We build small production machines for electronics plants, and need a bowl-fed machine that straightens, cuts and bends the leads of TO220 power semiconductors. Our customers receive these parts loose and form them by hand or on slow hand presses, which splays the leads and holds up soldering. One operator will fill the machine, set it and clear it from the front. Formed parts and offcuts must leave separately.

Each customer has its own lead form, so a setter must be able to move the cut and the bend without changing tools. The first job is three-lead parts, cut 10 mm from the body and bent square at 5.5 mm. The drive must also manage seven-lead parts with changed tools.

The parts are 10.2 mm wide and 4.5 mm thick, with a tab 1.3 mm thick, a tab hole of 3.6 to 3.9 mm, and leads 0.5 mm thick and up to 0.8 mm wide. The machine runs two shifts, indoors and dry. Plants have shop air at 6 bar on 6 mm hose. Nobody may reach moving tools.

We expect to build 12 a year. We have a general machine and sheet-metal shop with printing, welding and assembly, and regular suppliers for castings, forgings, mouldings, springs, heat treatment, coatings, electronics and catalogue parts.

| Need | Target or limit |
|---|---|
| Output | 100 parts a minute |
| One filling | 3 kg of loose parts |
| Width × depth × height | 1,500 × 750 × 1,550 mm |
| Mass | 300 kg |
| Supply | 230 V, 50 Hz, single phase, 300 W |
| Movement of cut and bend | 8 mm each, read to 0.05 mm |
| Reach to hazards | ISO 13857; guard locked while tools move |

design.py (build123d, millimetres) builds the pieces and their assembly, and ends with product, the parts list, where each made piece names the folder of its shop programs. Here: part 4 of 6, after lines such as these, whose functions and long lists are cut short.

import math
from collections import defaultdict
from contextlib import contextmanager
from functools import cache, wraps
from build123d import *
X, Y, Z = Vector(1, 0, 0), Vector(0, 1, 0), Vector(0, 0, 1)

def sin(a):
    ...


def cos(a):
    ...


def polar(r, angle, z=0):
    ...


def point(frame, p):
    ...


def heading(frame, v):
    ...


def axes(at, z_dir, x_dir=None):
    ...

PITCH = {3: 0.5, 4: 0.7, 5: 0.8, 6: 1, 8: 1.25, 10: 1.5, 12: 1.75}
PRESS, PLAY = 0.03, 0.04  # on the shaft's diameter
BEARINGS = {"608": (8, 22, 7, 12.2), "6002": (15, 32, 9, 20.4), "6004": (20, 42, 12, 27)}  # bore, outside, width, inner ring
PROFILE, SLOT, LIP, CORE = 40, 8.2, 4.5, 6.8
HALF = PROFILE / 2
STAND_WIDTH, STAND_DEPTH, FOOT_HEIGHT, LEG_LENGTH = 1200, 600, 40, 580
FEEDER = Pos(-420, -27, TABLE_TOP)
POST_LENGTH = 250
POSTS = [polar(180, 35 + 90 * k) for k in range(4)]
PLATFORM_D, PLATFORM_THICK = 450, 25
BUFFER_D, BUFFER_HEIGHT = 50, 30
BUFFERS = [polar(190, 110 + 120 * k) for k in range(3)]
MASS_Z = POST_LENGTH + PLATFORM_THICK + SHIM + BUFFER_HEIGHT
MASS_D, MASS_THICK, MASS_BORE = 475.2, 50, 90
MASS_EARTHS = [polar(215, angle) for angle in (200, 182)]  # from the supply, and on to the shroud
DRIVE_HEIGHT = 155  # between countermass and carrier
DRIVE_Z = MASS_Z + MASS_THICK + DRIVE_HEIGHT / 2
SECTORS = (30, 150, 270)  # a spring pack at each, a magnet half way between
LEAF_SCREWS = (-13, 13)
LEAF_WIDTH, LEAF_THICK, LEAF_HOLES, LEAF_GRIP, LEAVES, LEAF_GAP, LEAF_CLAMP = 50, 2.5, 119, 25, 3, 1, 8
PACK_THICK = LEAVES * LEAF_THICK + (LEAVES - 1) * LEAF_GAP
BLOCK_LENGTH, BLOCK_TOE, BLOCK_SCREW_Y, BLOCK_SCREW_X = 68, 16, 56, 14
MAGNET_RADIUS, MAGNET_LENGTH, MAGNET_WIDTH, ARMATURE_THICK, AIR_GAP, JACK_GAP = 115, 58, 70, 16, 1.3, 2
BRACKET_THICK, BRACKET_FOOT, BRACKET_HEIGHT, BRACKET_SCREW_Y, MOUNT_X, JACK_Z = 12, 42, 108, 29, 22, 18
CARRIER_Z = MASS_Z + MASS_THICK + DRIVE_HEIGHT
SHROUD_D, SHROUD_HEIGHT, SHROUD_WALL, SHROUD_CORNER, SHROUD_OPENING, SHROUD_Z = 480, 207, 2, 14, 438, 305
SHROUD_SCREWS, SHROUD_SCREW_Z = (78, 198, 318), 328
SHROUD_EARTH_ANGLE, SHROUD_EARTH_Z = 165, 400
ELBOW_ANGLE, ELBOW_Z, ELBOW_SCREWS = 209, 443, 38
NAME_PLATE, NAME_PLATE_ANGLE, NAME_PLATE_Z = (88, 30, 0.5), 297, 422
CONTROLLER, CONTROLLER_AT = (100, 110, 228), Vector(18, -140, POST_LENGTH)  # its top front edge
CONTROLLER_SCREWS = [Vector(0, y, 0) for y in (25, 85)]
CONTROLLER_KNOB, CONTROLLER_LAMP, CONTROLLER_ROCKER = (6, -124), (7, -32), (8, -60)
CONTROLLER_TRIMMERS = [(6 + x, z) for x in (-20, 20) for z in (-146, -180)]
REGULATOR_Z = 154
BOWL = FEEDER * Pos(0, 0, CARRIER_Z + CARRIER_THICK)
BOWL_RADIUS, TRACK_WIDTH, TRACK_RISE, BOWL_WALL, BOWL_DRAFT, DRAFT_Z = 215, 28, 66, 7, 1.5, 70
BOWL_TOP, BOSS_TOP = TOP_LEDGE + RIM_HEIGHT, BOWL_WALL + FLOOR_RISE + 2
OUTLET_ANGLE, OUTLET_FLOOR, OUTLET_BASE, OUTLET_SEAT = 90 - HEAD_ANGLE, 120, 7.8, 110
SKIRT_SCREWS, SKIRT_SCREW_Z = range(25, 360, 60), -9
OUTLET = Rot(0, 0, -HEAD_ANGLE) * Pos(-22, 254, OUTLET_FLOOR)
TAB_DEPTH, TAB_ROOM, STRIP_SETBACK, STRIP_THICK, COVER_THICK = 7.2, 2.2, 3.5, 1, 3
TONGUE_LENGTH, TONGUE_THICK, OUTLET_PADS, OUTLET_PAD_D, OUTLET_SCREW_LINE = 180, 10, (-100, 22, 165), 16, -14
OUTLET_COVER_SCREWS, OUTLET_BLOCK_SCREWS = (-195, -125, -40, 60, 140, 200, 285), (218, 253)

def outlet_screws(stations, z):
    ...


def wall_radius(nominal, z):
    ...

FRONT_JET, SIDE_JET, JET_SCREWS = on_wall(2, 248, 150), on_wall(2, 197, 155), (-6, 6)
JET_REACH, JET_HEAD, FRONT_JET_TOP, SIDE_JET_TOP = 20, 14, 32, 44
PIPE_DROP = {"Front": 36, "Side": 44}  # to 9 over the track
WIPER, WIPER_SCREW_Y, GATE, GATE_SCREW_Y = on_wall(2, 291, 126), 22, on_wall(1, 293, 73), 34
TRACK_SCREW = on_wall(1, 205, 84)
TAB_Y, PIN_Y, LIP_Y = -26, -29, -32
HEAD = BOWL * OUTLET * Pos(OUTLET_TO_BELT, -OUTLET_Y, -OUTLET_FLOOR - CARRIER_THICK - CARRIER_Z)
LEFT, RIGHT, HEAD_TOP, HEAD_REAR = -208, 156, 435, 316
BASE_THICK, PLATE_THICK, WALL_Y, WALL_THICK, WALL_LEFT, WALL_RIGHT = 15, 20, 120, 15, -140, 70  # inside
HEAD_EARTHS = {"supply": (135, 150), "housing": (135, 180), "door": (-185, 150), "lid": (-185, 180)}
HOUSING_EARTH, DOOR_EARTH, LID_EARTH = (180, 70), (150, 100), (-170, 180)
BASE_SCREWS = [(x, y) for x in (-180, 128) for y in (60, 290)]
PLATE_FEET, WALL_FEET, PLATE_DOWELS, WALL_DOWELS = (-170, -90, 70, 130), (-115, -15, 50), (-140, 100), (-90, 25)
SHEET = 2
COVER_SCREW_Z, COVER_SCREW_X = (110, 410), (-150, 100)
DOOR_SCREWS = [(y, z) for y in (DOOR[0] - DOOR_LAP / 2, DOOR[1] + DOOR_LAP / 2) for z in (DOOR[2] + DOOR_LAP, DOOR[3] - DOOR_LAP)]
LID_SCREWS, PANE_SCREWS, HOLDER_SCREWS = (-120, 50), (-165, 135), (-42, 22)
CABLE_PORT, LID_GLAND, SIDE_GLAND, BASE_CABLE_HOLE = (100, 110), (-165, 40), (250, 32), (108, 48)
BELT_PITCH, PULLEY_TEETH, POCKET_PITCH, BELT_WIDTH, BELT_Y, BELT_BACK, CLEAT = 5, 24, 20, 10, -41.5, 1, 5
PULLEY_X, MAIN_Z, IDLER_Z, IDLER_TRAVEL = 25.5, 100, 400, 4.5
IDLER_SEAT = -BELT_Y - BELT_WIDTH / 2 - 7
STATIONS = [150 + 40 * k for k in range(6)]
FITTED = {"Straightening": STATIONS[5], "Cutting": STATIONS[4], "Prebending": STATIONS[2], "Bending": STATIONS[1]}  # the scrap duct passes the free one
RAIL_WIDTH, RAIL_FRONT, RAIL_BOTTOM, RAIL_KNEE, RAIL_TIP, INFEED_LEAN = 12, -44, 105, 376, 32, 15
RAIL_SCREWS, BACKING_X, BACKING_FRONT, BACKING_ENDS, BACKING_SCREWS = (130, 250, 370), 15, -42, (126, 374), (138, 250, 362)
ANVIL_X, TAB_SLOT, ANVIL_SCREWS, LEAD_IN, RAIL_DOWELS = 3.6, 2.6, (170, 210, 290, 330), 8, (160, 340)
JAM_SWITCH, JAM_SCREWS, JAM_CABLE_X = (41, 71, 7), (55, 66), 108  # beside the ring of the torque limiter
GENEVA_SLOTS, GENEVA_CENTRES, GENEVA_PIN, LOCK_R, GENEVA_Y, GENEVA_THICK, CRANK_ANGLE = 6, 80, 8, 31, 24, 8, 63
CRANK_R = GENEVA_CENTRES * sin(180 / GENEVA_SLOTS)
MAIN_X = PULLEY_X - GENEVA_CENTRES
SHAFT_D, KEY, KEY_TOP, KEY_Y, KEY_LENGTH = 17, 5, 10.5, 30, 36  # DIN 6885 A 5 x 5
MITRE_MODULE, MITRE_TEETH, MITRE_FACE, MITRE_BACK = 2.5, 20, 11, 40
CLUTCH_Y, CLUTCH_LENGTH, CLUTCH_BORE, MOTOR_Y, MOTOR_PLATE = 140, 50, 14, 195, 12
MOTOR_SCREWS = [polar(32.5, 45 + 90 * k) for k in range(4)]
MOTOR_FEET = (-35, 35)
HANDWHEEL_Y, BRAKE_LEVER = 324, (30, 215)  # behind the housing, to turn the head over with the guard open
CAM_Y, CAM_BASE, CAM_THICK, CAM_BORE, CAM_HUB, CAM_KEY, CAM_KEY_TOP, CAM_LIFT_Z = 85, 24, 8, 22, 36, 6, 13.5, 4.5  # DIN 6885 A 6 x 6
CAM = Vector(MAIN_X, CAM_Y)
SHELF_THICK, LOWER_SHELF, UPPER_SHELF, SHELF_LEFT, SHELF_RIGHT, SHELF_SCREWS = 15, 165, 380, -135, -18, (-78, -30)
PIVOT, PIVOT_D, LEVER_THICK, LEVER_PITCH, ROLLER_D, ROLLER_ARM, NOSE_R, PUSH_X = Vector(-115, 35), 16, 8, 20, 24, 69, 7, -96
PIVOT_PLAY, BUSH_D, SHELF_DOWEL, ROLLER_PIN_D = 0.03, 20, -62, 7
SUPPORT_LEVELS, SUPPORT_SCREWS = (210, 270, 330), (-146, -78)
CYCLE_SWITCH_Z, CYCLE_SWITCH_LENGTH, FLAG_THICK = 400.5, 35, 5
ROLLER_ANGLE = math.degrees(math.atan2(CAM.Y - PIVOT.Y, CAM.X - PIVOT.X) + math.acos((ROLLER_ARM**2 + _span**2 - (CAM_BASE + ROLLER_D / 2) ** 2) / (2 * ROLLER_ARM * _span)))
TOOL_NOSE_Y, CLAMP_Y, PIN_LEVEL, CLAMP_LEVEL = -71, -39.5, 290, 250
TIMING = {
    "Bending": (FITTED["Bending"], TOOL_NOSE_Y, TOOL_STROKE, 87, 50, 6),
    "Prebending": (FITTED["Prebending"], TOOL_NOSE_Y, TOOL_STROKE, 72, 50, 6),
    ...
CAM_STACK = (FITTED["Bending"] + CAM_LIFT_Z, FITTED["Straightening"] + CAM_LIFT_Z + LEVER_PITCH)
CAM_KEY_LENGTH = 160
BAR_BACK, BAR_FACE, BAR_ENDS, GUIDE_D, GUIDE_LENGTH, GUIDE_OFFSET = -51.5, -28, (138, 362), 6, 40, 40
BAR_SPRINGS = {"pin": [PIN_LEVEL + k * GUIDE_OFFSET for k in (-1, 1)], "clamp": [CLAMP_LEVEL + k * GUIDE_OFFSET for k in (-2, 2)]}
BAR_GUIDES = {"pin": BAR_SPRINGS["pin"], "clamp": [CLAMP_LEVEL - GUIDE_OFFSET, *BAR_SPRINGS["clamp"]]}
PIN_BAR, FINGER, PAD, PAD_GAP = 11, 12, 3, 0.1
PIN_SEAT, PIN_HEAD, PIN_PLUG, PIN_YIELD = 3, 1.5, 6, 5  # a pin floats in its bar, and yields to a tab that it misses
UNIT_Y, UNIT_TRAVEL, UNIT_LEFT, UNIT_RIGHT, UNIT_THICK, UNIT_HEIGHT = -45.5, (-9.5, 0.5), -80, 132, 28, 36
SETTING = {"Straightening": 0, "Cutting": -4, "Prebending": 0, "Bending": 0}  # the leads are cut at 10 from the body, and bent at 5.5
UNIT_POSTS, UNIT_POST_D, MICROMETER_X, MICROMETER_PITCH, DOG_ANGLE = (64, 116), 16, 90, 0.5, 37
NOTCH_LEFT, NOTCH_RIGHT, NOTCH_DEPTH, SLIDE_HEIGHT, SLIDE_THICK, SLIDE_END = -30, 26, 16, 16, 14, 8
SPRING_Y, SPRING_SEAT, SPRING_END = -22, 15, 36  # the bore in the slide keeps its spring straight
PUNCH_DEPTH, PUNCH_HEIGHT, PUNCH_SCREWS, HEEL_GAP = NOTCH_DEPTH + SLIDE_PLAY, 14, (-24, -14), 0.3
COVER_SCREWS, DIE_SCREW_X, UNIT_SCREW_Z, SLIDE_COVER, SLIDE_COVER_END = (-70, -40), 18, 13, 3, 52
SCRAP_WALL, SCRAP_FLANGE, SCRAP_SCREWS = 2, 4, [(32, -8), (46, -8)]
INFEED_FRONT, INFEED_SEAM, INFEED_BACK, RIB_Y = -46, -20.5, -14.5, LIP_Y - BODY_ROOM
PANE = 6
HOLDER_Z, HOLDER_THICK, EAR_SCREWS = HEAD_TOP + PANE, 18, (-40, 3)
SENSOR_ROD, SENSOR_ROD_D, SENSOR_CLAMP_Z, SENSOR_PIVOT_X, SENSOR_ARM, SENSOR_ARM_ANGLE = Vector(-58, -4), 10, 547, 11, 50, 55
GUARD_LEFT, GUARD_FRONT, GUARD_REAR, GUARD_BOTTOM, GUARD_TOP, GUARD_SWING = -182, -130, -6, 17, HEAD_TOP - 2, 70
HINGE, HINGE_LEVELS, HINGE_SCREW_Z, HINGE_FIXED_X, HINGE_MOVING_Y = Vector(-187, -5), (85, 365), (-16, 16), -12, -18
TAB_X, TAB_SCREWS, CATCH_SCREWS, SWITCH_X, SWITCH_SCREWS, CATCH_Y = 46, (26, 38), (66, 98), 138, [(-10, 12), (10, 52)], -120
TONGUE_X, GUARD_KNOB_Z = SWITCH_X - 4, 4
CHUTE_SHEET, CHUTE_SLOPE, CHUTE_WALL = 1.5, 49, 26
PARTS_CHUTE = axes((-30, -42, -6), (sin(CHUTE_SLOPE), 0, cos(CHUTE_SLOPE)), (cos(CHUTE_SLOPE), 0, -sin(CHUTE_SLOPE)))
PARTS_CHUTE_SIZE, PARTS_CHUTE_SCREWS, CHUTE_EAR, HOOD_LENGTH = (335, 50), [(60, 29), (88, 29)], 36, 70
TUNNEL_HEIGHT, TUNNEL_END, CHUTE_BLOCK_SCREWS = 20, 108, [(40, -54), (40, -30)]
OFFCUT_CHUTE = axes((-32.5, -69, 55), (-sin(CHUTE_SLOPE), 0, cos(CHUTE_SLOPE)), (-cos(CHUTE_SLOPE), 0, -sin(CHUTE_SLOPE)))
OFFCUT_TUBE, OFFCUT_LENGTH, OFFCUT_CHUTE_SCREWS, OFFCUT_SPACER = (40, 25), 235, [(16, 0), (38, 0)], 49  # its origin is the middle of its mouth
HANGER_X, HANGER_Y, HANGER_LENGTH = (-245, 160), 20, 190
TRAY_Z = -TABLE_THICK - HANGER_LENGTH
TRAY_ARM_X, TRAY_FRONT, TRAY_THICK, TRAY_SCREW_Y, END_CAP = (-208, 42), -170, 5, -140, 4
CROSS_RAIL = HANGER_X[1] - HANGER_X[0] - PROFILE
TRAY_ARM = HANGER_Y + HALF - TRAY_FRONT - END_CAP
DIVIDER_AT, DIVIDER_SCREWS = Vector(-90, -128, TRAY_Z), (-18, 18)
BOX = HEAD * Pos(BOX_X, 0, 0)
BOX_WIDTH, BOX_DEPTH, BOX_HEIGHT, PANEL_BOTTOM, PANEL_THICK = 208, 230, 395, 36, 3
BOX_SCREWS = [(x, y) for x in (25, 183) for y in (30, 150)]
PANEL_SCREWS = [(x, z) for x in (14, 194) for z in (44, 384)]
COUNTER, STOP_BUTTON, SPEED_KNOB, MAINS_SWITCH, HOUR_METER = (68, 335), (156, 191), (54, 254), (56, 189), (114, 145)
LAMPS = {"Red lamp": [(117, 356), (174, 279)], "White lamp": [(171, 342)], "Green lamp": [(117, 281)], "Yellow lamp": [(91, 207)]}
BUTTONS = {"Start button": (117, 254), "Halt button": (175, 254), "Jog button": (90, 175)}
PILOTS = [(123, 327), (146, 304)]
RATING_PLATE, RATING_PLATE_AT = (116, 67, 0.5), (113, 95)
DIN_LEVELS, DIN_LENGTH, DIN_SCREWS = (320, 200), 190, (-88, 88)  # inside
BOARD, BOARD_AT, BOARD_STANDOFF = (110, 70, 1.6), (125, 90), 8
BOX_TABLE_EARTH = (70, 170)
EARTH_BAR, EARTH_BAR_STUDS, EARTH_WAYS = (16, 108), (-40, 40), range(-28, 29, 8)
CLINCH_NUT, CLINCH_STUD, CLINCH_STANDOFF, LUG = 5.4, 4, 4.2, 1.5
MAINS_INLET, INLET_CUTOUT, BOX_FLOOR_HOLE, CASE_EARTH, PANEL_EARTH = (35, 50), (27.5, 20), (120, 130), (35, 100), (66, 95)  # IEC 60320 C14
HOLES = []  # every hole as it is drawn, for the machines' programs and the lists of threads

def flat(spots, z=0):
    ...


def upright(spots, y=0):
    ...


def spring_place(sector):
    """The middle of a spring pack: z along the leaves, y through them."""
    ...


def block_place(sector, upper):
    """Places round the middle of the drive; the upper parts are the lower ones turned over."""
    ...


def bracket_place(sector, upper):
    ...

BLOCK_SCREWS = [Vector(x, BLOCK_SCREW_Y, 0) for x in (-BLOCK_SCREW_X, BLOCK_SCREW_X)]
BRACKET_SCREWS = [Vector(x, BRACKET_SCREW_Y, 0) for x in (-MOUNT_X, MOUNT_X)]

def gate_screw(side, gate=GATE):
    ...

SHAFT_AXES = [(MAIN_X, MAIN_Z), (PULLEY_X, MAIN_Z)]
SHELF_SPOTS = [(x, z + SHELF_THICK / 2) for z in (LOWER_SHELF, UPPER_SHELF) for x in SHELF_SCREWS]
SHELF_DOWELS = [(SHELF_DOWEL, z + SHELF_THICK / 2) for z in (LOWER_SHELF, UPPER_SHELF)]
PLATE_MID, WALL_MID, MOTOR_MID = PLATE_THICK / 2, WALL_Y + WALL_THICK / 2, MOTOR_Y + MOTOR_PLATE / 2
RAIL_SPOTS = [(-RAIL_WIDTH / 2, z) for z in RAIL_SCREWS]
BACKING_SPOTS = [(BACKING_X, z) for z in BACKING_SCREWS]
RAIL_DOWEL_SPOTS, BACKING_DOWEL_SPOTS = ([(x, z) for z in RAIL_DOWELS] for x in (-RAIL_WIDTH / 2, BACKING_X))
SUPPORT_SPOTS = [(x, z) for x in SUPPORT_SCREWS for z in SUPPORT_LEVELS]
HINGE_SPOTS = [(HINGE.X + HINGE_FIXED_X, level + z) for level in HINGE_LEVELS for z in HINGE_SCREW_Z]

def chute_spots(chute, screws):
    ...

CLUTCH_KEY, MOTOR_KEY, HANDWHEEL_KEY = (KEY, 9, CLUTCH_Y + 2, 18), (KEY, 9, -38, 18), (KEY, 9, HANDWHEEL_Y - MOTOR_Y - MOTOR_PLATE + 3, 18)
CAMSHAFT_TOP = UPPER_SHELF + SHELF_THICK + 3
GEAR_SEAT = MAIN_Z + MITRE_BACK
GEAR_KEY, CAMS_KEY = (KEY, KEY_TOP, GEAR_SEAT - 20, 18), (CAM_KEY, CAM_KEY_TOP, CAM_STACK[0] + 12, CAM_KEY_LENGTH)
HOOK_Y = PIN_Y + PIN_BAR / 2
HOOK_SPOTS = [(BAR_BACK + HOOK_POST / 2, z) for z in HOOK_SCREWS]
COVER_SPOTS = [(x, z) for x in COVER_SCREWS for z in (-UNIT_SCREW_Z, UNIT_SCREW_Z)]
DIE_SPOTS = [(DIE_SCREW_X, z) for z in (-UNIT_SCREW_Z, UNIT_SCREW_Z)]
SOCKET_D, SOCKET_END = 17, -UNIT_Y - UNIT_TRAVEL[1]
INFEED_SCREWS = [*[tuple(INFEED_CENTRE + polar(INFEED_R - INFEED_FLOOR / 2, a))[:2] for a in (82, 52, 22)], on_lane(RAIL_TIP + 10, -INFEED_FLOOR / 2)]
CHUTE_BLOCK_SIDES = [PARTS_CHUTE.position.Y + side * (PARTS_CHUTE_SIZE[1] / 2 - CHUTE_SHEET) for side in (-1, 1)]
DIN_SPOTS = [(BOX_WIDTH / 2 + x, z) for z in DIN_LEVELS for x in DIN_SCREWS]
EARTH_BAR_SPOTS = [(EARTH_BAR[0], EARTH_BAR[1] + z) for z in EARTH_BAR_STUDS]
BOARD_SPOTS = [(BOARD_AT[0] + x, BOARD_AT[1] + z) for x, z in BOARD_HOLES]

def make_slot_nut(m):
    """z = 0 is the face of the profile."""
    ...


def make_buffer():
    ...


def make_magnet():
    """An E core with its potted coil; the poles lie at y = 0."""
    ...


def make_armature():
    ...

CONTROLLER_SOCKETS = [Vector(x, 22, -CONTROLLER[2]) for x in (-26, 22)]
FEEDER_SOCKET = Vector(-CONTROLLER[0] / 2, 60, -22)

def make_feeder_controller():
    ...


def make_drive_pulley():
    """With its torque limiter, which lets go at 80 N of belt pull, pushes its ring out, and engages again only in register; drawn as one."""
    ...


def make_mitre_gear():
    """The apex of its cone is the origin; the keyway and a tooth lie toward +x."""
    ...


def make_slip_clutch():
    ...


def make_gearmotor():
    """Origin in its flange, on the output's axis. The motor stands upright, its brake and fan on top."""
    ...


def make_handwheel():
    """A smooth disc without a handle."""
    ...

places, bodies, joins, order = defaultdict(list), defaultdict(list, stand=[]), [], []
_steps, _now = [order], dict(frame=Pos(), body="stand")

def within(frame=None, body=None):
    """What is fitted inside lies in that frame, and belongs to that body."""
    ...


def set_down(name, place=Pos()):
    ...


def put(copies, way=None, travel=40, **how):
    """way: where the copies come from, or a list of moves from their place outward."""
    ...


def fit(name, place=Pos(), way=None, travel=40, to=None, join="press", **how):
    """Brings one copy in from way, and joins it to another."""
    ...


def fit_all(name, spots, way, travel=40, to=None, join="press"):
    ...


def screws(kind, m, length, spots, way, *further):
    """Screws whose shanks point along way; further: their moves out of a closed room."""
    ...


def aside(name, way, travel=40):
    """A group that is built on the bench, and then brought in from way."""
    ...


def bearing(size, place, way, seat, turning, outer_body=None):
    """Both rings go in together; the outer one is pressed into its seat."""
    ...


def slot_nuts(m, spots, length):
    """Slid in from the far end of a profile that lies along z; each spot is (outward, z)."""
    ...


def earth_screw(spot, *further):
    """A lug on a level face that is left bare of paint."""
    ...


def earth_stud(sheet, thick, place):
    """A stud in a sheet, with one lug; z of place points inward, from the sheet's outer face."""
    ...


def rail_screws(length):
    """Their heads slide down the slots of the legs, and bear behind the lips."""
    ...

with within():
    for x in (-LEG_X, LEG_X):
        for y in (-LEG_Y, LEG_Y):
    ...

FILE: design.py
with within(HEAD):
    with aside("tray", -Y, 400):
        with within(HEAD * axes((HANGER_X[0] + HALF, HANGER_Y, TRAY_Z + HALF), X, Z)):
            fit("Cross rail")
            slot_nuts(8, [(-X, x - HANGER_X[0] - HALF) for x in TRAY_ARM_X], CROSS_RAIL)
            rail_screws(CROSS_RAIL)
        fit_all("Hanger", [Pos(x, HANGER_Y, TRAY_Z) for x in HANGER_X], Z, 60)
        with aside("shelf", -Z, 200):
            fit("Tray", Pos(0, 0, TRAY_Z))
            fit("Divider", Pos(DIVIDER_AT), Z)
            screws("Screw", 5, 16, [DIVIDER_AT + Vector(0, y, -TRAY_THICK) for y in DIVIDER_SCREWS], Z)
            for x in TRAY_ARM_X:
                with aside(f"tray arm at {x}", -Z, 30), within(HEAD * axes((x, TRAY_FRONT + END_CAP, TRAY_Z - TRAY_THICK - HALF), Y, Z)):
                    arm = fit("Tray arm")
                    slot_nuts(5, [(X, TRAY_SCREW_Y - TRAY_FRONT - END_CAP)], TRAY_ARM)
                    fit("End cap", Pos(), -Z, to=arm)
            screws("Sunk screw", 5, 16, [(x, TRAY_SCREW_Y, TRAY_Z) for x in TRAY_ARM_X], -Z)
        screws("Screw", 8, 55, [(x, HANGER_Y, TRAY_Z - TRAY_THICK - PROFILE) for x in TRAY_ARM_X], Z)
    screws("Sunk screw", 8, 30, [(x, HANGER_Y, 0) for x in HANGER_X], -Z)

    # Head
    with aside("head", [-Y * 10, Z * 90, -Y * 20, Z * 230]):  # the chutes pass between table and divider
        base = fit("Head base")
        fit("Chute block", Pos(), -Z)
        screws("Screw", 6, 25, flat(CHUTE_BLOCK_SCREWS, BASE_THICK), -Z)
        plate = fit("Tool plate", Pos(), Z)
        fit_all("Dowel 6x24", [Pos(x, PLATE_MID, 1.5) for x in PLATE_DOWELS], -Z, to=base)
        screws("Screw", 6, 20, [(x, PLATE_MID, 7) for x in PLATE_FEET], Z)
        front_rings = [bearing("6002", axes((x, PLATE_THICK - 9, z), Y), Y, plate, body) for (x, z), body in zip(SHAFT_AXES, ("main shaft", "belt shaft"))]
        fit_all("Dowel 6x24", [axes(p, Y) for p in upright([*RAIL_DOWEL_SPOTS, *BACKING_DOWEL_SPOTS], -10)], -Y, to=plate)
        fit("Guide rail", Pos(), -Y, 60)
        fit("Backing rail", Pos(), -Y, 60)
        screws("Screw", 5, 25, upright([*RAIL_SPOTS, *BACKING_SPOTS], PLATE_THICK - 6), -Y)
        fit_all("Unit post", [axes((x, 0, z), -Y) for z in sorted(FITTED.values()) for x in UNIT_POSTS], -Y, to=plate)
        DOG_WAY = Vector(cos(DOG_ANGLE), 0, sin(DOG_ANGLE))
        fit_all("Micrometer socket", [axes((MICROMETER_X, 0, z), -Y, DOG_WAY) for z in sorted(FITTED.values())], -Y, to=plate)

        # Geneva drive
        with aside("belt shaft", Y, 120), within(HEAD * axes((PULLEY_X, 0, MAIN_Z), Y, X), "belt shaft"):
            belt_shaft = fit("Belt shaft")
            fit("Key 5x20", Pos(KEY_TOP, 0, GENEVA_Y + 2), X, 10)
            fit("Geneva wheel", Pos(0, 0, GENEVA_Y), Z, 120)
            screws("Set screw", 4, 8, [(KEY_TOP + 8, 0, GENEVA_Y + 16)], -X)
        MAIN_KEY = Vector(-cos(CRANK_ANGLE), 0, sin(CRANK_ANGLE))
        MAIN = HEAD * axes((MAIN_X, 0, MAIN_Z), Y, MAIN_KEY)
        with aside("main shaft", Y, 120), within(MAIN, "main shaft"):
            main_shaft = fit("Main shaft")
            fit(f"Key 5x{KEY_LENGTH}", Pos(KEY_TOP, 0, KEY_Y), X, 10)
            with aside("crank", -Z, 50):
                fit("Geneva crank", Pos(0, 0, GENEVA_Y))
                fit("Dowel 8x20", Pos(-CRANK_R, 0, GENEVA_Y), -Z)
                screws("Set screw", 4, 6, [(-CRANK_R - GENEVA_PIN / 2 - 6, 0, GENEVA_Y + 14.5)], X)
            fit("Mitre gear", Pos(0, 0, CAM_Y) * Rot(180, 0, 0), Z, 130)
            screws("Set screw", 4, 8, [(KEY_TOP + 8, 0, z) for z in (GENEVA_Y + 13, CAM_Y - MITRE_BACK + 5.5)], -X)

        # Camshaft
        CAMSHAFT = HEAD * Pos(CAM) * Rot(0, 0, -90)
        with aside("camshaft", Z, 340):
            shelf_copy = fit("Lower shelf", Pos(0, 0, LOWER_SHELF))
            lower_ring = bearing("6004", Pos(CAM + Z * (LOWER_SHELF + 3)), Z, shelf_copy, "camshaft")
            with within(CAMSHAFT, "camshaft"):
                camshaft = fit("Camshaft", Pos(), Z, 80, to=lower_ring)
                fit("Key 5x18", Pos(KEY_TOP, 0, GEAR_SEAT - 20), X, 10)
                fit("Mitre gear", Pos(0, 0, MAIN_Z), -Z)
                screws("Set screw", 4, 8, [(KEY_TOP + 8, 0, GEAR_SEAT - 5.5)], -X)
                fit(f"Key 6x{CAM_KEY_LENGTH}", Pos(CAM_KEY_TOP, 0, CAMS_KEY[2]), X, 10)
                for job, (level, *_) in TIMING.items():
                    fit(f"{job} cam", Pos(0, 0, level + CAM_LIFT_Z), Z, CAMSHAFT_TOP - level)
                fit("Cam spacer", Pos(0, 0, CAM_STACK[1]), Z, 80)
        fit("Dowel 6x24", axes(upright(SHELF_DOWELS, 6)[0], Y), -Y, to=plate)
        screws("Screw", 6, 25, upright(SHELF_SPOTS[:2], 7), Y)

        # Pins and clamps
        PINS = {}
        for name, y in (("pin", PIN_Y), ("clamp", CLAMP_Y)):
            fit_all("Bar spring", [axes((BAR_FACE, y, z), X) for z in BAR_SPRINGS[name]], -X)
            with aside(f"{name} bar", -X, 60), within(body=f"{name} bar"):
                bar = fit(f"{name.title()} bar", Pos(0, y, 0))
                if name == "pin":
                    for job, z in FITTED.items():
                        with within(body=f"{job.lower()} pin"):
                            pin = fit("Index pin", axes((BAR_FACE, y, z), X), -X, 55)
                        spring = fit("Pin spring", axes((BAR_BACK + PIN_PLUG, y, z), X), -X, 25)
                        PINS[job] = (pin, spring, *screws("Set screw", 6, PIN_PLUG, [(BAR_BACK, y, z)], X))
                else:
                    fit_all("Clamp pad", [Pos(0, 0, z) for z in STATIONS], X, to=bar, join="glue")
            fit_all("Guide screw", [axes((-RAIL_WIDTH, y, z), -X) for z in BAR_GUIDES[name]], -X, 60)

        # Levers
        LEVERS, ROLLERS = {}, {}
        for level in range(FITTED["Bending"], UPPER_SHELF, LEVER_PITCH):
            job = next((job for job, row in TIMING.items() if row[0] == level), None)
            if level in SUPPORT_LEVELS:
                fit("Rod support", Pos(0, 0, level), Z, 30)
                continue
            if not job:
                fit("Lever spacer", Pos(PIVOT + Z * (level - LEVER_PITCH / 2 + 0.02)), Z, 30)
                continue
            with aside(f"{job} lever", Y, 220), within(HEAD * Pos(PIVOT + Z * level), f"{job.lower()} lever"):
                LEVERS[job] = fit("Tool lever" if job in FITTED else f"{job} lever")
                fit("Lever bush", Pos(), -Z, to=LEVERS[job])
                ROLLERS[job] = fit("Roller", Pos(polar(ROLLER_ARM, ROLLER_ANGLE, LEVER_THICK / 2)), Z)
                fit("Roller pin", Pos(polar(ROLLER_ARM, ROLLER_ANGLE)), Z, to=LEVERS[job])
        with aside("upper shelf", Z, 90):
            shelf_copy = fit("Upper shelf", Pos(0, 0, UPPER_SHELF))
            upper_ring = bearing("6004", Pos(CAM + Z * UPPER_SHELF), -Z, shelf_copy, "camshaft")
        fit("Dowel 6x24", axes(upright(SHELF_DOWELS, 6)[1], Y), -Y, to=plate)
        screws("Screw", 6, 25, upright(SHELF_SPOTS[2:], 7), Y)
        fit("Pivot rod", Pos(PIVOT + Z * LOWER_SHELF), Z, 240)
        screws("Set screw", 6, 12, [(PIVOT.X - (PIVOT_D - PIVOT_PLAY) / 2 - 12, PIVOT.Y, z + SHELF_THICK / 2) for z in (LOWER_SHELF, UPPER_SHELF)], X)
        screws("Screw", 6, 25, upright(SUPPORT_SPOTS, 7), Y)  # once the rod has lined the supports up
        with within(CAMSHAFT, "camshaft"):
            fit("Cycle flag", Pos(0, 0, CAMSHAFT_TOP), Z)
            screws("Screw", 6, 16, [Z * (CAMSHAFT_TOP + FLAG_THICK)], -Z)

        with within(body="pin bar"):
            fit("Queue hook", Pos(), Z, 70)
            fit_all("Washer 4", [axes(p, -Y) for p in upright(HOOK_SPOTS, HOOK_Y - PIN_BAR)], -Y)
            screws("Screw", 4, 16, upright(HOOK_SPOTS, HOOK_Y - PIN_BAR - 0.8), Y)

        # Gear wall and motor
        with aside("gear wall", Y, 60):
            wall = fit("Gear wall", Pos(0, WALL_Y, 0))
            fit("Cycle switch", axes((CAM.X, WALL_Y, CYCLE_SWITCH_Z), Y), Y)
            fit("Lock nut M8", axes((CAM.X, WALL_Y + WALL_THICK, CYCLE_SWITCH_Z), Y), Y)
            rear_rings = [bearing("6002", axes((x, WALL_Y, z), Y), -Y, wall, body) for (x, z), body in zip(SHAFT_AXES, ("main shaft", "belt shaft"))]
        joins += [[ring, spindle, "press"] for rings in (front_rings, rear_rings) for ring, spindle in zip(rings, (main_shaft, belt_shaft))] + [[upper_ring, camshaft, "press"]]
        fit_all("Dowel 6x24", [Pos(x, WALL_MID, 1.5) for x in WALL_DOWELS], -Z, to=base)
        screws("Screw", 6, 20, [(x, WALL_MID, 7) for x in WALL_FEET], Z)
        screws("Screw", 6, 25, upright(SHELF_SPOTS, WALL_Y + WALL_THICK), -Y)
        with within(MAIN, "main shaft"):
            fit("Key 5x18", Pos(CLUTCH_KEY[1], 0, CLUTCH_KEY[2]), X, 10)
            fit("Slip clutch", Pos(0, 0, CLUTCH_Y), Z)
        with aside("motor", Y, 50), within(HEAD * Pos(MAIN_X, MOTOR_Y + MOTOR_PLATE, MAIN_Z)):
            fit("Motor bracket", Pos(0, -MOTOR_PLATE, 0))
            with within(body="main shaft"):
                output = set_down("Gearmotor shaft", axes((0, 0, 0), Y, MAIN_KEY))
            put([set_down("Gearmotor"), output], Y, 60)
            screws("Screw", 6, 20, [(p.X, -MOTOR_PLATE, p.Y) for p in MOTOR_SCREWS], Y)
            with within(MAIN * Pos(0, 0, MOTOR_Y + MOTOR_PLATE), "main shaft"):
                fit("Key 5x18", Pos(MOTOR_KEY[1], 0, MOTOR_KEY[2]), X, 10)
        screws("Screw", 6, 20, [(MAIN_X + x, MOTOR_MID, 7) for x in MOTOR_FEET], Z)
        with within(MAIN, "main shaft"):
            screws("Set screw", 6, 6, [(CLUTCH_KEY[1] + 6, 0, CLUTCH_Y + y) for y in (7, CLUTCH_LENGTH - 7)], -X)
        for spot in HEAD_EARTHS.values():
            earth_screw(Vector(*spot, BASE_THICK))

        # Belt
        fit("Jam switch", Pos(0, 0, MAIN_Z), -Y)
        screws("Screw", 3, 12, [(x, -JAM_SWITCH[2], MAIN_Z) for x in JAM_SCREWS], Y)
        with within(HEAD * axes((PULLEY_X, BELT_Y - 1, MAIN_Z), Y, X), "belt shaft"):
            fit("Key 4x16", Pos(7.5, 0, 3), X, 8)
            fit("Drive pulley", Pos(), -Z, 50)
            screws("Set screw", 4, 6, [(13.5, 0, 17)], -X)
        with aside("idler", -Y, 60), within(HEAD * axes((PULLEY_X, 0, IDLER_Z), -Y, X)):
            stud = fit("Idler stud")
            with aside("idler pulley", Z, 30):
                with within(body="idler"):
                    idler = fit("Idler pulley", Pos(0, 0, IDLER_SEAT))
                joins += [[bearing("608", Pos(0, 0, IDLER_SEAT + z), way, idler, "stand", "idler"), stud, "press"] for z, way in ((0, -Z), (7, Z))]
            fit("Washer 4 wide", Pos(0, 0, IDLER_SEAT + 14), Z)
            screws("Screw", 4, 10, [Z * (IDLER_SEAT + 15)], -Z)
        fit("Washer 8", axes((PULLEY_X, PLATE_THICK, IDLER_Z), Y), Y, 20)
        screws("Screw", 8, 35, [(PULLEY_X, PLATE_THICK + 1.6, IDLER_Z)], -Y)
        fit("Belt", Pos(PULLEY_X, BELT_Y, MAIN_Z), in_place="wound")  # endless, slipped on from the front with the idler down
        fit("Anvil strip", Pos(), -Y)
        screws("Sunk screw", 3, 8, upright([(BACKING_X, z) for z in ANVIL_SCREWS], RAIL_FRONT), Y)

        # Tool units, from the lowest up
        UNITS = {}
        for job, level in sorted(FITTED.items(), key=lambda unit: unit[1]):
            word, unit = job.lower(), UNITS.setdefault(job, {})
            with within(HEAD * Pos(0, UNIT_Y + SETTING[job], level), f"{word} unit"):
                with aside(f"{word} unit", -Y, 70):
                    unit["carrier"] = fit("Unit carrier")
                    with aside(f"{word} slide", -Y, 40), within(body=f"{word} slide"):
                        unit["slide"] = fit("Tool slide")
                        unit["punch"] = fit(f"{job} punch", Pos(), Y, 20)
                        screws("Screw", 4, 16, [(x, 5 - UNIT_THICK, 0) for x in PUNCH_SCREWS], Y)
                    unit["spring"] = fit("Slide spring", axes((SLIDE_END - SPRING_SEAT, SPRING_Y, 0), X), -Y, 20)
                    unit["die"] = fit("Bending die" if job == "Prebending" else f"{job} die", Pos(), Y, 20)
                    fit("Slide cover", Pos(0, -UNIT_THICK, 0), -Y)
                    screws("Screw", 4, 12, upright(COVER_SPOTS, -UNIT_THICK - SLIDE_COVER), Y)
                    screws("Screw", 4, 25, upright(DIE_SPOTS, -UNIT_THICK - SLIDE_COVER), Y)
                    micrometer = axes((MICROMETER_X, -UNIT_THICK, 0), -Y)
                    unit["sleeve"] = set_down("Micrometer sleeve", micrometer)
                    with within(body=f"{word} thimble"):
                        unit["spindle"] = set_down("Micrometer spindle", Pos(0, -SETTING[job], 0) * micrometer)
                    put([unit["sleeve"], unit["spindle"]], -Y, 50)
                    screws("Set screw", 4, 10, [(MICROMETER_X, -20, 14.99)], -Z)
                    if job == "Cutting":
                        fit("Scrap duct", Pos(), -Z)
                        screws("Screw", 4, 12, flat(SCRAP_SCREWS, -UNIT_HEIGHT / 2 - SCRAP_FLANGE), Z)
                screws("Screw", 4, 25, [(UNIT_RIGHT, -UNIT_THICK / 2, UNIT_SCREW_Z)], -X)
            screws("Screw", 3, 6, [Vector(MICROMETER_X, 7 - SOCKET_END, level) + DOG_WAY * (SOCKET_D / 2)], -DOG_WAY)

        # Offcuts fall to the left.
        fit_all(f"Spacer {OFFCUT_SPACER}", [axes(p, -Y) for p in upright(chute_spots(OFFCUT_CHUTE, OFFCUT_CHUTE_SCREWS))], -Y, 10)
        fit("Offcut chute", OFFCUT_CHUTE, heading(OFFCUT_CHUTE, X), 230)
        screws("Screw", 4, 60, upright(chute_spots(OFFCUT_CHUTE, OFFCUT_CHUTE_SCREWS), -OFFCUT_SPACER - CHUTE_SHEET), Y, -Y * 40)
        fit("Magnet catch", Pos(), -Z, 15)
        screws("Screw", 4, 25, [(x, CATCH_Y, -17) for x in CATCH_SCREWS], Z)
        fit("Guard switch", Pos(SWITCH_X, CATCH_Y, 0), -Z, 15)
        screws("Screw", 4, 45, [(SWITCH_X + x, CATCH_Y + y, -37) for x, y in SWITCH_SCREWS], Z)

        # Finished parts fall to the right.
        with aside("parts chute", heading(PARTS_CHUTE, -Z), 60):
            chute = fit("Parts chute", PARTS_CHUTE)
            hood = PARTS_CHUTE * Pos(PARTS_CHUTE_SIZE[0] - HOOD_LENGTH, 0, 46) * Rot(180, 0, 0)
            fit("Chute hood", hood, heading(PARTS_CHUTE, Z), 60, to=chute, join="weld")  # spot welds
        for y, way in zip(CHUTE_BLOCK_SIDES, (Y, -Y)):
            screws("Button screw", 5, 12, upright(chute_spots(PARTS_CHUTE, PARTS_CHUTE_SCREWS), y - way.Y * CHUTE_SHEET), way)
    screws("Screw", 6, 25, flat(BASE_SCREWS, BASE_THICK), -Z)

    # Housing, infeed and guard
    with aside("housing", Y, 360):
        housing = fit("Housing")
        fit_all("Clinch nut M4", [axes((LEFT, y, z), X) for y, z in DOOR_SCREWS], X, 10, to=housing)
        earth_stud(housing, SHEET, axes((RIGHT + SHEET, *HOUSING_EARTH), -X))
    screws("Button screw", 4, 10, [(LEFT - SHEET, PLATE_MID, z) for z in COVER_SCREW_Z], X)
    screws("Button screw", 4, 10, [(RIGHT + SHEET, PLATE_MID, COVER_SCREW_Z[1])], -X)
    screws("Button screw", 4, 10, [(x, HEAD_REAR + SHEET, BASE_THICK / 2) for x in COVER_SCREW_X], -Y)
    fit("Grommet", axes((LEFT - SHEET, *SIDE_GLAND), -X), -X, 20, to=housing, join="snap")
    with within(MAIN, "main shaft"):
        fit("Key 5x18", Pos(HANDWHEEL_KEY[1], 0, MOTOR_Y + MOTOR_PLATE + HANDWHEEL_KEY[2]), X, 10)
        fit("Handwheel", Pos(0, 0, HANDWHEEL_Y), Z)
        screws("Set screw", 6, 6, [(HANDWHEEL_KEY[1] + 6, 0, HANDWHEEL_Y + 9)], -X)
    with aside("door", -X):
        earth_stud(fit("Door", Pos(LEFT - SHEET, 0, 0)), SHEET, axes((LEFT - 2 * SHEET, *DOOR_EARTH), X))
    screws("Button screw", 4, 8, [(LEFT - 2 * SHEET, y, z) for y, z in DOOR_SCREWS], X)
    with aside("lid", Z):
        lid = fit("Lid", Pos(0, 0, HEAD_TOP))
        earth_stud(lid, SHEET, axes((*LID_EARTH, HEAD_TOP + SHEET), -Z))
    screws("Button screw", 5, 12, [(x, WALL_MID, HEAD_TOP + SHEET) for x in LID_SCREWS], -Z)
    fit("Grommet", Pos(*LID_GLAND, HEAD_TOP + SHEET), Z, 20, to=lid, join="snap")
    fit("Guard roof", Pos(0, 0, HEAD_TOP), Z)
    fit_all("Nylon washer 5", [Pos(x, PLATE_MID, HOLDER_Z) for x in PANE_SCREWS], Z)
    screws("Button screw", 5, 16, [(x, PLATE_MID, HOLDER_Z + 1) for x in PANE_SCREWS], -Z)
    holder = fit("Infeed holder", Pos(0, 0, HOLDER_Z), Z)
    screws("Screw", 5, 25, [(x, PLATE_MID, HOLDER_Z + HOLDER_THICK - 7) for x in HOLDER_SCREWS], -Z)
    with aside("infeed", (-sin(INFEED_LEAN), 0, cos(INFEED_LEAN)), 60):
        fit("Infeed back")
        fit("Infeed front", Pos(), -Y)
        screws("Sunk screw", 4, 16, upright(INFEED_SCREWS, INFEED_BACK), -Y)
    screws("Screw", 4, 16, [(x, INFEED_SEAM, HOLDER_Z + HOLDER_THICK / 2) for x in EAR_SCREWS], Y)
    fit("Sensor rod", Pos(SENSOR_ROD + Z * (HOLDER_Z + HOLDER_THICK)), Z, to=holder)
    with within(HEAD * Pos(SENSOR_ROD + Z * SENSOR_CLAMP_Z)):
        fit("Sensor clamp", Pos(), Z)
        screws("Screw", 5, 20, [(-(SENSOR_ROD_D - PLAY) / 2 - 20, 0, 0)], X)
        SENSOR = axes((SENSOR_PIVOT_X, 14, 0), -Y, (cos(SENSOR_ARM_ANGLE), 0, sin(SENSOR_ARM_ANGLE)))
        with aside("sensor", Y, 70):
            fit("Sensor arm", SENSOR)
            fit("Queue sensor", SENSOR * Pos(SENSOR_ARM, 0, 4), -Y)
            screws("Screw", 4, 10, [point(SENSOR, (SENSOR_ARM + x, 0, 0)) for x in (-6, 6)], -Y)
        screws("Screw", 5, 16, [SENSOR.position], -Y)
    with aside("guard", -Y, 160), within(body="guard"):
        fit("Guard")
        for level in HINGE_LEVELS:
            with within(body="stand"):
                leaf = set_down("Hinge leaf", Pos(HINGE + Z * level))
            put([leaf, set_down("Hinge wing", Pos(HINGE + Z * level))], -X)
        screws("Button screw", 4, 10, [(GUARD_LEFT + PANE, HINGE.Y + HINGE_MOVING_Y, level + z) for level in HINGE_LEVELS for z in HINGE_SCREW_Z], -X)
        fit("Guard tab", Pos(TAB_X, GUARD_FRONT, 0), -Y)
        fit("Guard knob", axes((TAB_X, GUARD_FRONT - 5, GUARD_KNOB_Z), -Y), -Y, 10)
        fit("Switch tongue", Pos(TONGUE_X, GUARD_FRONT, 0), -Y)
        screws("Button screw", 4, 10, [(x, GUARD_FRONT + PANE, z) for x in (TAB_X, TONGUE_X) for z in TAB_SCREWS], -Y)
    screws("Sunk screw", 4, 12, upright(HINGE_SPOTS, -3), Y)

# Control box. Each rail carries its units from left to right: name, width, height, depth
DIN_UNITS = [
    [("Terminal block", 34, 60, 50), ("Circuit breaker", 18, 84, 72), ("Power supply", 36, 90, 95), ("Inverter", 68, 90, 100)],
    [("Controller", 72, 90, 62), ("Safety relay", 40, 90, 100), ("Contactor", 45, 70, 80)],
]
MODULE_AT = {}
with within(BOX):
    with aside("case", Z, 60):
        case = fit("Control case")
        fit_all("Clinch nut M4", [axes(p, Y) for p in upright(PANEL_SCREWS, SHEET)], Y, 10, to=case)
        fit_all("Clinch stud M4", [axes(p, -Y) for p in upright([CASE_EARTH, *DIN_SPOTS, *EARTH_BAR_SPOTS], BOX_DEPTH)], Y, to=case)
        fit_all("Standoff", [axes(p, -Y) for p in upright(BOARD_SPOTS, BOX_DEPTH)], Y, to=case)
        fit("Inner side", Pos(), -X, to=case, join="weld")  # TIG, ground flush
        fit("Outer side", Pos(BOX_WIDTH - SHEET, 0, 0), X, to=case, join="weld")
        fit("Mains inlet", axes(upright([MAINS_INLET], BOX_DEPTH)[0], Y, X), Y, to=case, join="snap")
    screws("Screw", 6, 10, flat(BOX_SCREWS, SHEET), -Z, Z * 60, -Y * 200)
    fit("Cable bush", axes((SHEET, *CABLE_PORT), X), X, 30, to=housing, join="snap")
    inside = BOX_DEPTH - SHEET
    earth_screw(Vector(BOX_TABLE_EARTH), Z * 60, -Y * 220)
    fit("Earth lug", axes(upright([CASE_EARTH], inside)[0], -Y), -Y, 240)
    fit("Nut M4", axes(upright([CASE_EARTH], inside - LUG)[0], -Y), -Y, 240)
    fit("Earth bar", Pos(upright([EARTH_BAR], inside)[0]), -Y, 240)
    fit_all("Nut M4", [axes(p, -Y) for p in upright(EARTH_BAR_SPOTS, inside - 3)], -Y, 240)
    fit("Interface board", axes(upright([BOARD_AT], inside - BOARD_STANDOFF)[0], -Y, X), -Y, 240)
    screws("Screw", 3, 6, upright(BOARD_SPOTS, inside - BOARD_STANDOFF - BOARD[2]), Y)
    for level, row in zip(DIN_LEVELS, DIN_UNITS):
        with aside(f"rail at {level}", -Y, 240):
            rail, x = fit("DIN rail", Pos(BOX_WIDTH / 2, inside, level)), 24
            for name, width, height, depth in row:
                MODULE_AT[name] = Vector(x + width / 2, inside, level)
                fit(name, Pos(MODULE_AT[name]), -Y, to=rail, join="snap")
                x += width + 1
    fit_all("Nut M4", [axes(p, -Y, Z) for p in upright(DIN_SPOTS, inside - 1)], -Y, 240)
    with aside("panel", -Y, 90):
        panel = fit("Panel")
        on_panel = lambda spot, out=0: axes((spot[0], -PANEL_THICK - out, spot[1]), -Y, X)
        behind = lambda spot: axes((spot[0], 0, spot[1]), Y)
        earth_stud(panel, PANEL_THICK, behind(PANEL_EARTH) * Pos(0, 0, -PANEL_THICK))
        fit("Rating plate", on_panel(RATING_PLATE_AT), -Y, to=panel, join="glue")
        fit("Counter", on_panel(COUNTER), -Y, 80, to=panel, join="snap")
        fit("Hour meter", on_panel(HOUR_METER), -Y, 50, to=panel, join="snap")
        fit_all("Pilot light", [on_panel(p) for p in PILOTS], -Y, to=panel, join="snap")
        fit("Stop disc", on_panel(STOP_BUTTON), -Y)
        fit("Stop button", on_panel(STOP_BUTTON, 1), -Y, 60)
        fit("Panel nut M22", behind(STOP_BUTTON), Y, 60)
        for name, spot in BUTTONS.items():
            fit(name, on_panel(spot), -Y, 50)
        fit_all("Panel nut M16", [behind(p) for p in BUTTONS.values()], Y, 50)
        small = {**LAMPS, "Speed knob": [SPEED_KNOB], "Mains switch": [MAINS_SWITCH]}
        for name, spots in small.items():
            fit_all(name, [on_panel(p) for p in spots], -Y)
        fit_all("Panel nut M10", [behind(p) for spots in small.values() for p in spots], Y)
    screws("Button screw", 4, 8, upright(PANEL_SCREWS, -PANEL_THICK), Y)

# Feeder. It shakes, so each of its screws is set with medium threadlocker, as is each on a turning or sliding part of the head.
REGULATOR = Pos(POSTS[2] + Vector(0, -HALF, REGULATOR_Z))
ELBOW = Rot(0, 0, ELBOW_ANGLE) * Pos(SHROUD_D / 2, 0, ELBOW_Z)
SHROUD_EARTH = Rot(0, 0, SHROUD_EARTH_ANGLE) * Pos(SHROUD_D / 2, 0, SHROUD_EARTH_Z)

with within(FEEDER):
    with within(FEEDER * Pos(POSTS[2])):
        slot_nuts(5, [(-Y, REGULATOR_Z + 18)], POST_LENGTH)
    regulator = fit("Regulator", REGULATOR, -Y)
    screws("Screw", 5, 35, [point(REGULATOR, (0, -25, 18))], Y)
    fit("Air tap", REGULATOR * Pos(-30, -14, 8), -X, to=regulator)
    with aside("platform", Z, 260):
        fit("Platform", Pos(0, 0, POST_LENGTH))
        with within(FEEDER * Pos(CONTROLLER_AT)):
            controller = fit("Feeder controller", Pos(), -Z)
            screws("Screw", 6, 35, flat(CONTROLLER_SCREWS, PLATFORM_THICK), -Z)
            for name, spots in (("Controller knob", [CONTROLLER_KNOB]), ("Trimmer knob", CONTROLLER_TRIMMERS), ("Controller lamp", [CONTROLLER_LAMP]), ("Controller rocker", [CONTROLLER_ROCKER])):
                fit_all(name, [axes(p, -Y, X) for p in upright(spots)], -Y, to=controller)
            fit_all("Angled plug", [Pos(p) for p in CONTROLLER_SOCKETS], -Z, to=controller)
            fit("Feeder plug", Pos(FEEDER_SOCKET), -X, to=controller)
    screws("Screw", 8, 35, flat(POSTS, POST_LENGTH + PLATFORM_THICK - 10), -Z)

    DRIVE = FEEDER * Pos(0, 0, DRIVE_Z)
    LEAF_COPIES = []
    fit_all("Laminated shim", [Pos(p + Z * (POST_LENGTH + PLATFORM_THICK)) for p in BUFFERS], Z)
    with aside("drive", Z, 60):
        fit("Countermass", Pos(0, 0, MASS_Z))
        for spot in MASS_EARTHS:
            earth_screw(spot + Z * (MASS_Z + MASS_THICK))
        fit_all("Buffer", [Pos(p + Z * (MASS_Z - BUFFER_HEIGHT)) for p in BUFFERS], -Z)
        with within(DRIVE):
            fit_all("Spring block", [block_place(s, False) for s in SECTORS], Z)
            screws("Screw", 8, 35, [point(block_place(s, False), p + Z * BLOCK_TOE) for s in SECTORS for p in BLOCK_SCREWS], -Z)
        for s in SECTORS:
            # In a pack's frame z points from the lower block through the leaves.
            with within(DRIVE * spring_place(s) * Rot(90, 0, 0) * Pos(0, 0, -PACK_THICK / 2)):
                for k in range(LEAVES):
                    z = k * (LEAF_THICK + LEAF_GAP)
                    LEAF_COPIES.append((fit("Leaf spring", Pos(0, 0, z), Z, 20), _now["frame"] * Pos(0, 0, z + LEAF_THICK / 2)))
                    if k < LEAVES - 1:
                        fit("Leaf spacer", Pos(0, -LEAF_HOLES / 2, z + LEAF_THICK), Z, 20)
                        with within(body="bowl"):
                            fit("Leaf spacer", Pos(0, LEAF_HOLES / 2, z + LEAF_THICK), Z, 20)
                fit("Leaf clamp", Pos(0, -LEAF_HOLES / 2, PACK_THICK), Z, 20)
                screws("Screw", 10, 35, [(x, -LEAF_HOLES / 2, PACK_THICK + LEAF_CLAMP) for x in LEAF_SCREWS], -Z)
        for s in SECTORS:
            with within(DRIVE * bracket_place(s, False)):
                with aside(f"magnet at {s}", Z, 60):
                    fit("Coil bracket")
                    fit("Magnet", Pos(0, -JACK_GAP - MAGNET_LENGTH, DRIVE_HEIGHT / 2), -Y)
                    screws("Set screw", 6, 20, [(0, 20 - JACK_GAP, DRIVE_HEIGHT / 2 + z) for z in (-JACK_Z, JACK_Z)], -Y)
                    screws("Screw", 8, 25, [(x, BRACKET_THICK, DRIVE_HEIGHT / 2) for x in (-MOUNT_X, MOUNT_X)], -Y)
                screws("Screw", 8, 30, flat(BRACKET_SCREWS, BRACKET_THICK), -Z)
        with within(body="bowl"):
            with aside("carrier", Z, 130):
                fit("Bowl carrier", Pos(0, 0, CARRIER_Z))
                for s in SECTORS:
                    with within(DRIVE * block_place(s, True)):
                        fit("Spring block", Pos(), Z)
                        screws("Screw", 8, 35, flat(BLOCK_SCREWS, BLOCK_TOE), -Z)
                    with within(DRIVE * bracket_place(s, True)):
                        fit("Coil bracket", Pos(), Z)
                        screws("Screw", 8, 30, flat(BRACKET_SCREWS, BRACKET_THICK), -Z)
                        fit("Armature", Pos(0, 0, DRIVE_HEIGHT / 2) * Rot(180, 0, 0) * Pos(0, ARMATURE_THICK, 0), Z, 60)
                        screws("Screw", 8, 25, [(x, BRACKET_THICK, DRIVE_HEIGHT / 2) for x in (-MOUNT_X, MOUNT_X)], -Y)
            for s in SECTORS:
                with within(DRIVE * spring_place(s) * Rot(-90, 0, 0) * Pos(0, -LEAF_HOLES / 2, PACK_THICK / 2)):
                    fit("Leaf clamp", Pos(), Z, 20)
                    screws("Screw", 10, 35, [(x, 0, LEAF_CLAMP) for x in LEAF_SCREWS], -Z)
    for spot in BUFFERS:
        between_posts = spot.rotate(Axis.Z, -40) * 1.5
        fit("Washer 8 thick", axes(flat([spot], POST_LENGTH)[0], -Z), [-Z * 20, between_posts])
        screws("Screw", 8, 40, flat([spot], POST_LENGTH - 4), Z, between_posts)

    with aside("shroud", Z, 260):
        shroud = fit("Shroud", Pos(0, 0, SHROUD_Z + SHROUD_HEIGHT) * Rot(180, 0, 0))
        fit("Name plate", Rot(0, 0, NAME_PLATE_ANGLE) * Pos(SHROUD_D / 2, 0, NAME_PLATE_Z), polar(1, NAME_PLATE_ANGLE), to=shroud, join="glue")
        with within(FEEDER * ELBOW):
            fit("Conduit socket", Pos(), X)
            screws("Button screw", 4, 12, [(3, 0, z) for z in (-ELBOW_SCREWS, ELBOW_SCREWS)], -X)
            fit_all("Lock nut M4", [axes((-SHROUD_WALL - 0.02, 0, z), -X, Z) for z in (-ELBOW_SCREWS, ELBOW_SCREWS)], -X, 15)
        with within(FEEDER * SHROUD_EARTH):
            screws("Button screw", 4, 12, [(0, 0, 0)], -X)
            lug = axes((-SHROUD_WALL - 0.03, 0, 0), -X)
            fit("Earth lug", lug, -X, 15)
            fit("Lock nut M4", lug * Pos(0, 0, LUG), -X, 15)
    for angle in SHROUD_SCREWS:
        screws("Button screw", 5, 12, [polar(SHROUD_D / 2, angle, SHROUD_SCREW_Z)], -polar(1, angle))

JETS = {"Front": (FRONT_JET, FRONT_JET_TOP, -60), "Side": (SIDE_JET, SIDE_JET_TOP, 55)}  # place, height, turn of the elbow
with within(BOWL, "bowl"):
    with aside("bowl", Z, 60):
        fit("Bowl")
        for name, (jet, top, turn) in JETS.items():
            with within(BOWL * jet):
                fit(f"{name} jet post", Pos(), X, 50)
                screws("Screw", 4, 16, [(10, 0, z) for z in JET_SCREWS], -X)
                fit("Air fitting", Pos(-JET_REACH, 0, top) * Rot(0, 0, turn), Z, 10)
                fit(f"{name} blow pipe", Pos(-JET_REACH, 0, top - JET_HEAD) * Rot(180, 0, 0), [-Z * 5, -X * 60, Z * 120])
        with within(BOWL * WIPER):
            fit("Wiper", Pos(), -X, 30)
            fit("Wiper plate", Pos(), X)
            screws("Screw", 4, 20, [(3, y, 0) for y in (-WIPER_SCREW_Y, WIPER_SCREW_Y)], -X)
        fit("Gate", GATE, heading(GATE, X))
        for side in (-1, 1):
            screws("Button screw", 3, 6, [point(gate_screw(side), X)], heading(gate_screw(side), -X))
        fit("Selector", TRACK_SCREW, heading(TRACK_SCREW, -X), 30)
        fit("Thumb screw", TRACK_SCREW * Rot(0, 90, 0), heading(TRACK_SCREW, X), 20)
        with within(BOWL * OUTLET):
            with aside("outlet", Z, 80):
                fit("Outlet rail")
                fit("Outlet block", Pos(0, 0, -OUTLET_BASE), -Z)
                screws("Sunk screw", 5, 20, outlet_screws(OUTLET_BLOCK_SCREWS, TAB_ROOM), -Z)
            screws("Sunk screw", 5, 20, outlet_screws(OUTLET_PADS, TAB_ROOM), -Z)
            fit("Tab strip", Pos(0, 0, TAB_ROOM), Z)
            fit("Outlet cover", Pos(0, 0, TAB_ROOM + STRIP_THICK), Z)
            screws("Button screw", 4, 12, outlet_screws(OUTLET_COVER_SCREWS, TAB_ROOM + STRIP_THICK + COVER_THICK), -Z)
    fit("Washer 12 wide", Pos(0, 0, BOSS_TOP), Z)
    screws("Screw", 12, 50, [Z * (BOSS_TOP + 3)], -Z)
    for angle in SKIRT_SCREWS:
        screws("Sunk screw", 5, 16, [polar(wall_radius(BOWL_RADIUS, SKIRT_SCREW_Z) + 0.2, angle, SKIRT_SCREW_Z)], -polar(1, angle))


# ---------------------------------------------------------------- List of parts

PROFILE_ALLOY, ALUMINIUM, SHEET_ALLOY = "aluminium 6063-T6", "aluminium 6061-T6", "aluminium 5052-H32"
STEEL, TOUGH, CASE, TOOL, STAINLESS, DEEP = "mild steel S235", "alloy steel 42CrMo4", "case-hardening steel 16MnCr5", "tool steel O1", "stainless steel 304", "steel DC01"
BLACK, BRIGHT, SILVER, DARK = "blackened steel", "steel", "aluminium", "black paint"
BOWL_BLUE, FEEDER_BLUE, CASE_BLUE, SLATE, GREY = "#7486b8 paint", "#5f94ab paint", "#2f4468 paint", "#3a4650 paint", "#69746f paint"
MADE = [
    (PROFILE_ALLOY, SILVER, ["Leg", "Long rail", "Side rail", "Diagonal", "Post", "Hanger", "Cross rail", "Tray arm"]),
    (ALUMINIUM, SLATE, ["Table"]),
    (ALUMINIUM, GREY, ["Tray"]),
    (ALUMINIUM, FEEDER_BLUE, ["Platform"]),
    (ALUMINIUM, SILVER, ["Divider", "Bowl carrier", "Selector"]),
    (ALUMINIUM, BOWL_BLUE, ["Front jet post", "Side jet post", "Outlet block"]),
    (ALUMINIUM, DARK, ["Wiper plate", "Infeed holder", "Sensor clamp", "Sensor arm", "Chute block"]),
    (ALUMINIUM, "nickel", ["Infeed back", "Infeed front"]),
    (SHEET_ALLOY, "#e6e6e2 paint", ["Panel"]),
    (SHEET_ALLOY, SILVER, ["Name plate"]),
    (SHEET_ALLOY, DARK, ["Rating plate"]),
    (SHEET_ALLOY, BOWL_BLUE, ["Gate"]),
    ("aluminium A356", BOWL_BLUE, ["Bowl"]),
    (STEEL, SLATE, ["Countermass"]),
    (DEEP, FEEDER_BLUE, ["Shroud"]),
    (DEEP, CASE_BLUE, ["Housing", "Lid", "Door", "Control case", "Inner side", "Outer side"]),
    (DEEP, "zinc steel", ["Leaf spacer"]),
    (STEEL, "zinc steel", ["Guard tab", "Cycle flag"]),
    (STEEL, BLACK, ["Spring block", "Leaf clamp", "Coil bracket", "Head base", "Tool plate", "Gear wall", "Motor bracket", "Lower shelf", "Upper shelf", "Rod support", "Cam spacer", "Lever spacer"]),
    (TOUGH, BRIGHT, ["Main shaft", "Belt shaft", "Camshaft", "Idler stud", "Pivot rod", "Roller pin", "Unit post", "Micrometer socket", "Guide rail", "Backing rail"]),
    (TOUGH, BLACK, ["Tool lever", "Pin lever", "Clamp lever", "Pin bar", "Queue hook", "Clamp bar", "Unit carrier", "Sensor rod"]),
    (CASE, BRIGHT, [*[f"{job} cam" for job in TIMING], "Geneva wheel", "Geneva crank", "Tool slide"]),
    (TOOL, BRIGHT, [*[f"{job} punch" for job in FITTED], "Straightening die", "Cutting die", "Bending die", "Anvil strip", "Index pin"]),
    (STAINLESS, "stainless steel", ["Outlet rail", "Tab strip", "Outlet cover", "Parts chute", "Offcut chute", "Chute hood"]),
    ("spring steel", BLACK, ["Leaf spring", "Bar spring", "Pin spring", "Slide spring", "Slide cover"]),
    ("PA12", "black plastic", ["Scrap duct"]),
    ("acetal (POM)", "white plastic", ["Wiper"]),
    ("acrylic", "#3c4440 clear", ["Guard", "Guard roof"]),
    ("FR4", "green", ["Interface board"]),
]


def threads(make, *sizes):
    """The tapped holes of a piece."""
    make.__wrapped__(*sizes) if sizes else make()
    holes = make.holes if not sizes else [HOLES[-1]]
    return [{"male": False, "d": h["d"], "pitch": h["pitch"], "from": h["at"], "to": h["at"] + h["way"] * h["depth"]} for h in holes if h["kind"] == "tapped"]


def male(d, z0, z1, pitch=0):
    return [{"male": True, "d": d, "pitch": pitch or PITCH[d], "from": [0, 0, z0], "to": [0, 0, z1]}]


def bought(what, finish, grams, thread=(), **more):
    return {"bought": what, "finish": finish, "grams": grams, **({"threads": thread} if thread else {}), **more}


STANDARDS = {"Screw": "ISO4762", "Button screw": "ISO7380", "Sunk screw": "ISO10642", "Set screw": "ISO4026", "Dowel": "ISO2338"}
GEARMOTOR = "worm geared motor 14:1, 3 x 230 V 90 W 1400 rpm, two shaft ends, with 24 V spring brake, hand release and thermal switch"
MICROMETER = "micrometer head 13 mm, 0.01 mm graduation, 0.5 mm lead screw with grooved tip"
GUARD_HINGE = "hinge 50 x 46 with 70 degree stop"
VIBRATOR = "vibrator solenoid actuator 230 V 50 Hz 120 VA, magnet and armature, 400 N at 1.3 mm"
FEEDER_CONTROL = "feeder controller 230 V 6 A, half-wave, with fuse and 24 V enable input"
BOUGHT = {
    "Foot": bought("levelling foot 50 M8", "black rubber", 90, male(8, FOOT_HEIGHT + 22, FOOT_HEIGHT)),
    **{f"Slot nut M{m}": bought(f"slot nut 8 M{m}", "zinc steel", 11, threads(make_slot_nut, m)) for m in (5, 8)},
    "End cap": bought("profile end cap 40 x 40", "black plastic", 7, material="PA6-GF30"),
    "Earth point": bought("ESD bonding point 1 Mohm", "#c8c040 plastic", 10, material="PA6"),
    "Cable duct": bought("cable duct 30 x 25", "#8d9794 plastic", 95, material="PVC"),
    "Grommet": bought("snap bush 10", "black plastic", 1, material="PA6"),
    "Cable bush": bought("snap bush 32", "black plastic", 4, material="PA6"),
    "Cable gland": bought("cable gland M16 x 1.5, thread 15 long, for 5 to 10 mm", "grey plastic", 7, male(16, 0, -15, 1.5), material="PA6"),
    "Nut M4": {"bought": "ISO4032 M4"},
    "Lock nut M4": {"bought": "ISO10511 M4"},
    "Washer 4": {"bought": "ISO7089 M4"},
    "Washer 8 thick": bought("clamping washer 8.4 x 30 x 4", "zinc steel", 20),
    "Laminated shim": bought("laminated shim 9 x 50 x 3, peels in layers of 0.1", "stainless steel", 45),
    "Lever bush": bought("plain bearing ISO 2795 16 x 20 x 20, sintered bronze, oil-filled", "bronze", 15),
    "Dowel 8x20": bought("hardened dowel ISO 8734 8 m6 x 20", BRIGHT, 8),
    "Clamp pad": bought("polyurethane strip 3 x 2, 90 Shore A, 12 long", "#b07830 rubber", 0.1, material="TPU"),
    "Washer 8": {"bought": "ISO7089 M8"},
    "Nylon washer 5": {"bought": "NYLON M5"},
    "Washer 4 wide": bought("washer ISO 7093 4.3 x 12 x 1", "zinc steel", 1),
    "Washer 12 wide": bought("washer ISO 7093 13 x 37 x 3", "zinc steel", 22),
    f"Spacer {OFFCUT_SPACER}": bought(f"spacer tube 10 x 4.3 x {OFFCUT_SPACER}", "zinc steel", 25),
    **{name: bought(f"parallel key DIN 6885 A {name[4]} x {name[4:].replace('x', ' x ')}", BRIGHT, round(int(name[4]) ** 2 * int(name[6:]) / 130)) for name in places if name.startswith("Key")},
    **{f"Bearing {size} {ring} ring": {"bought": f"BEARING {size}"} for size in BEARINGS for ring in ("inner", "outer")},
    "Buffer": bought("rubber-metal buffer 50 x 30 M8, 55 Shore A", "black rubber", 130, threads(make_buffer) + male(8, BUFFER_HEIGHT + 13, BUFFER_HEIGHT)),
    "Magnet": bought(VIBRATOR, "black plastic", 1500, threads(make_magnet)),
    "Armature": bought(VIBRATOR, BRIGHT, 420, threads(make_armature)),
    "Conduit socket": bought("flanged conduit socket M20 with cord grip", "#a9b4b6 plastic", 45, material="PA6"),
    "Thumb screw": bought("knurled thumb screw DIN 464 M6 x 16", "stainless steel", 37, male(6, 0, -16)),
    "Air fitting": bought("swivel push-in elbow M5 for 6 mm tube", "nickel", 5, male(5, 0, -4)),
    **{f"{name} blow pipe": bought("bendable blow pipe 3 x 1.5 on an M5 nipple", "copper", 4, male(5, 0, -4)) for name in PIPE_DROP},
    "Regulator": bought("air regulator G1/4 0 to 4 bar, with gauge, two throttles and shut-off valve", "#9aa39a paint", 190),
    "Air tap": bought("handle of the shut-off valve", "#c8402c plastic", 8, material="PA6"),
    "Feeder controller": bought(FEEDER_CONTROL, "#efeeea paint", 1600, threads(make_feeder_controller)),
    "Controller knob": bought("knob 20 for a 6 mm shaft", "dark grey plastic", 5, material="ABS"),
    "Trimmer knob": bought("knob 11 for a 6 mm shaft", "dark grey plastic", 2, material="ABS"),
    "Controller lamp": bought("lamp lens 11", "dark grey plastic", 1, material="PC"),
    "Controller rocker": bought("rocker 28 x 22 of the feeder controller", "#8a8c80 plastic", 4, material="PA6"),
    "Angled plug": bought("angled keyed plug 3-pole 250 V 6 A", "light grey plastic", 12, material="PA6"),
    "Feeder plug": bought("keyed plug 4 + PE 250 V 10 A with M20 gland", "grey plastic", 40, material="PA6"),
    "Belt": bought("toothed belt 10 T5 720, polyurethane on steel cord, with 36 cleats on 4 mm feet", "#6b6f58 rubber", 32, material="TPU"),
    "Drive pulley": bought("timing pulley T5 24 teeth on a ball-detent torque limiter, 1.5 N m, one position a turn, ring stroke 0.8, bore 12 with keyway", SILVER, 130, threads(make_drive_pulley)),
    "Idler pulley": bought("timing pulley T5 24 teeth, bore 22 K7", SILVER, 24),
    "Mitre gear": bought("mitre gear module 2.5, 20 teeth, C45 hardened, bore 17 with keyway", BRIGHT, 190, threads(make_mitre_gear)),
    "Slip clutch": bought("slip hub with elastomer jaw coupling 42 x 50, takes 0.2 of offset, bores 14 with keyways, set to 9 N m", BLACK, 330, threads(make_slip_clutch)),
    "Gearmotor": bought(GEARMOTOR, "#54708c paint", 5600, threads(make_gearmotor)),
    "Gearmotor shaft": bought(GEARMOTOR, BRIGHT, 300),
    "Handwheel": bought("solid disc handwheel 160 without handle, bore 14 with keyway", SILVER, 560, threads(make_handwheel)),
    "Roller": bought("needle track roller STO 8, 8 x 24 x 10, with inner ring, greased", BRIGHT, 26),
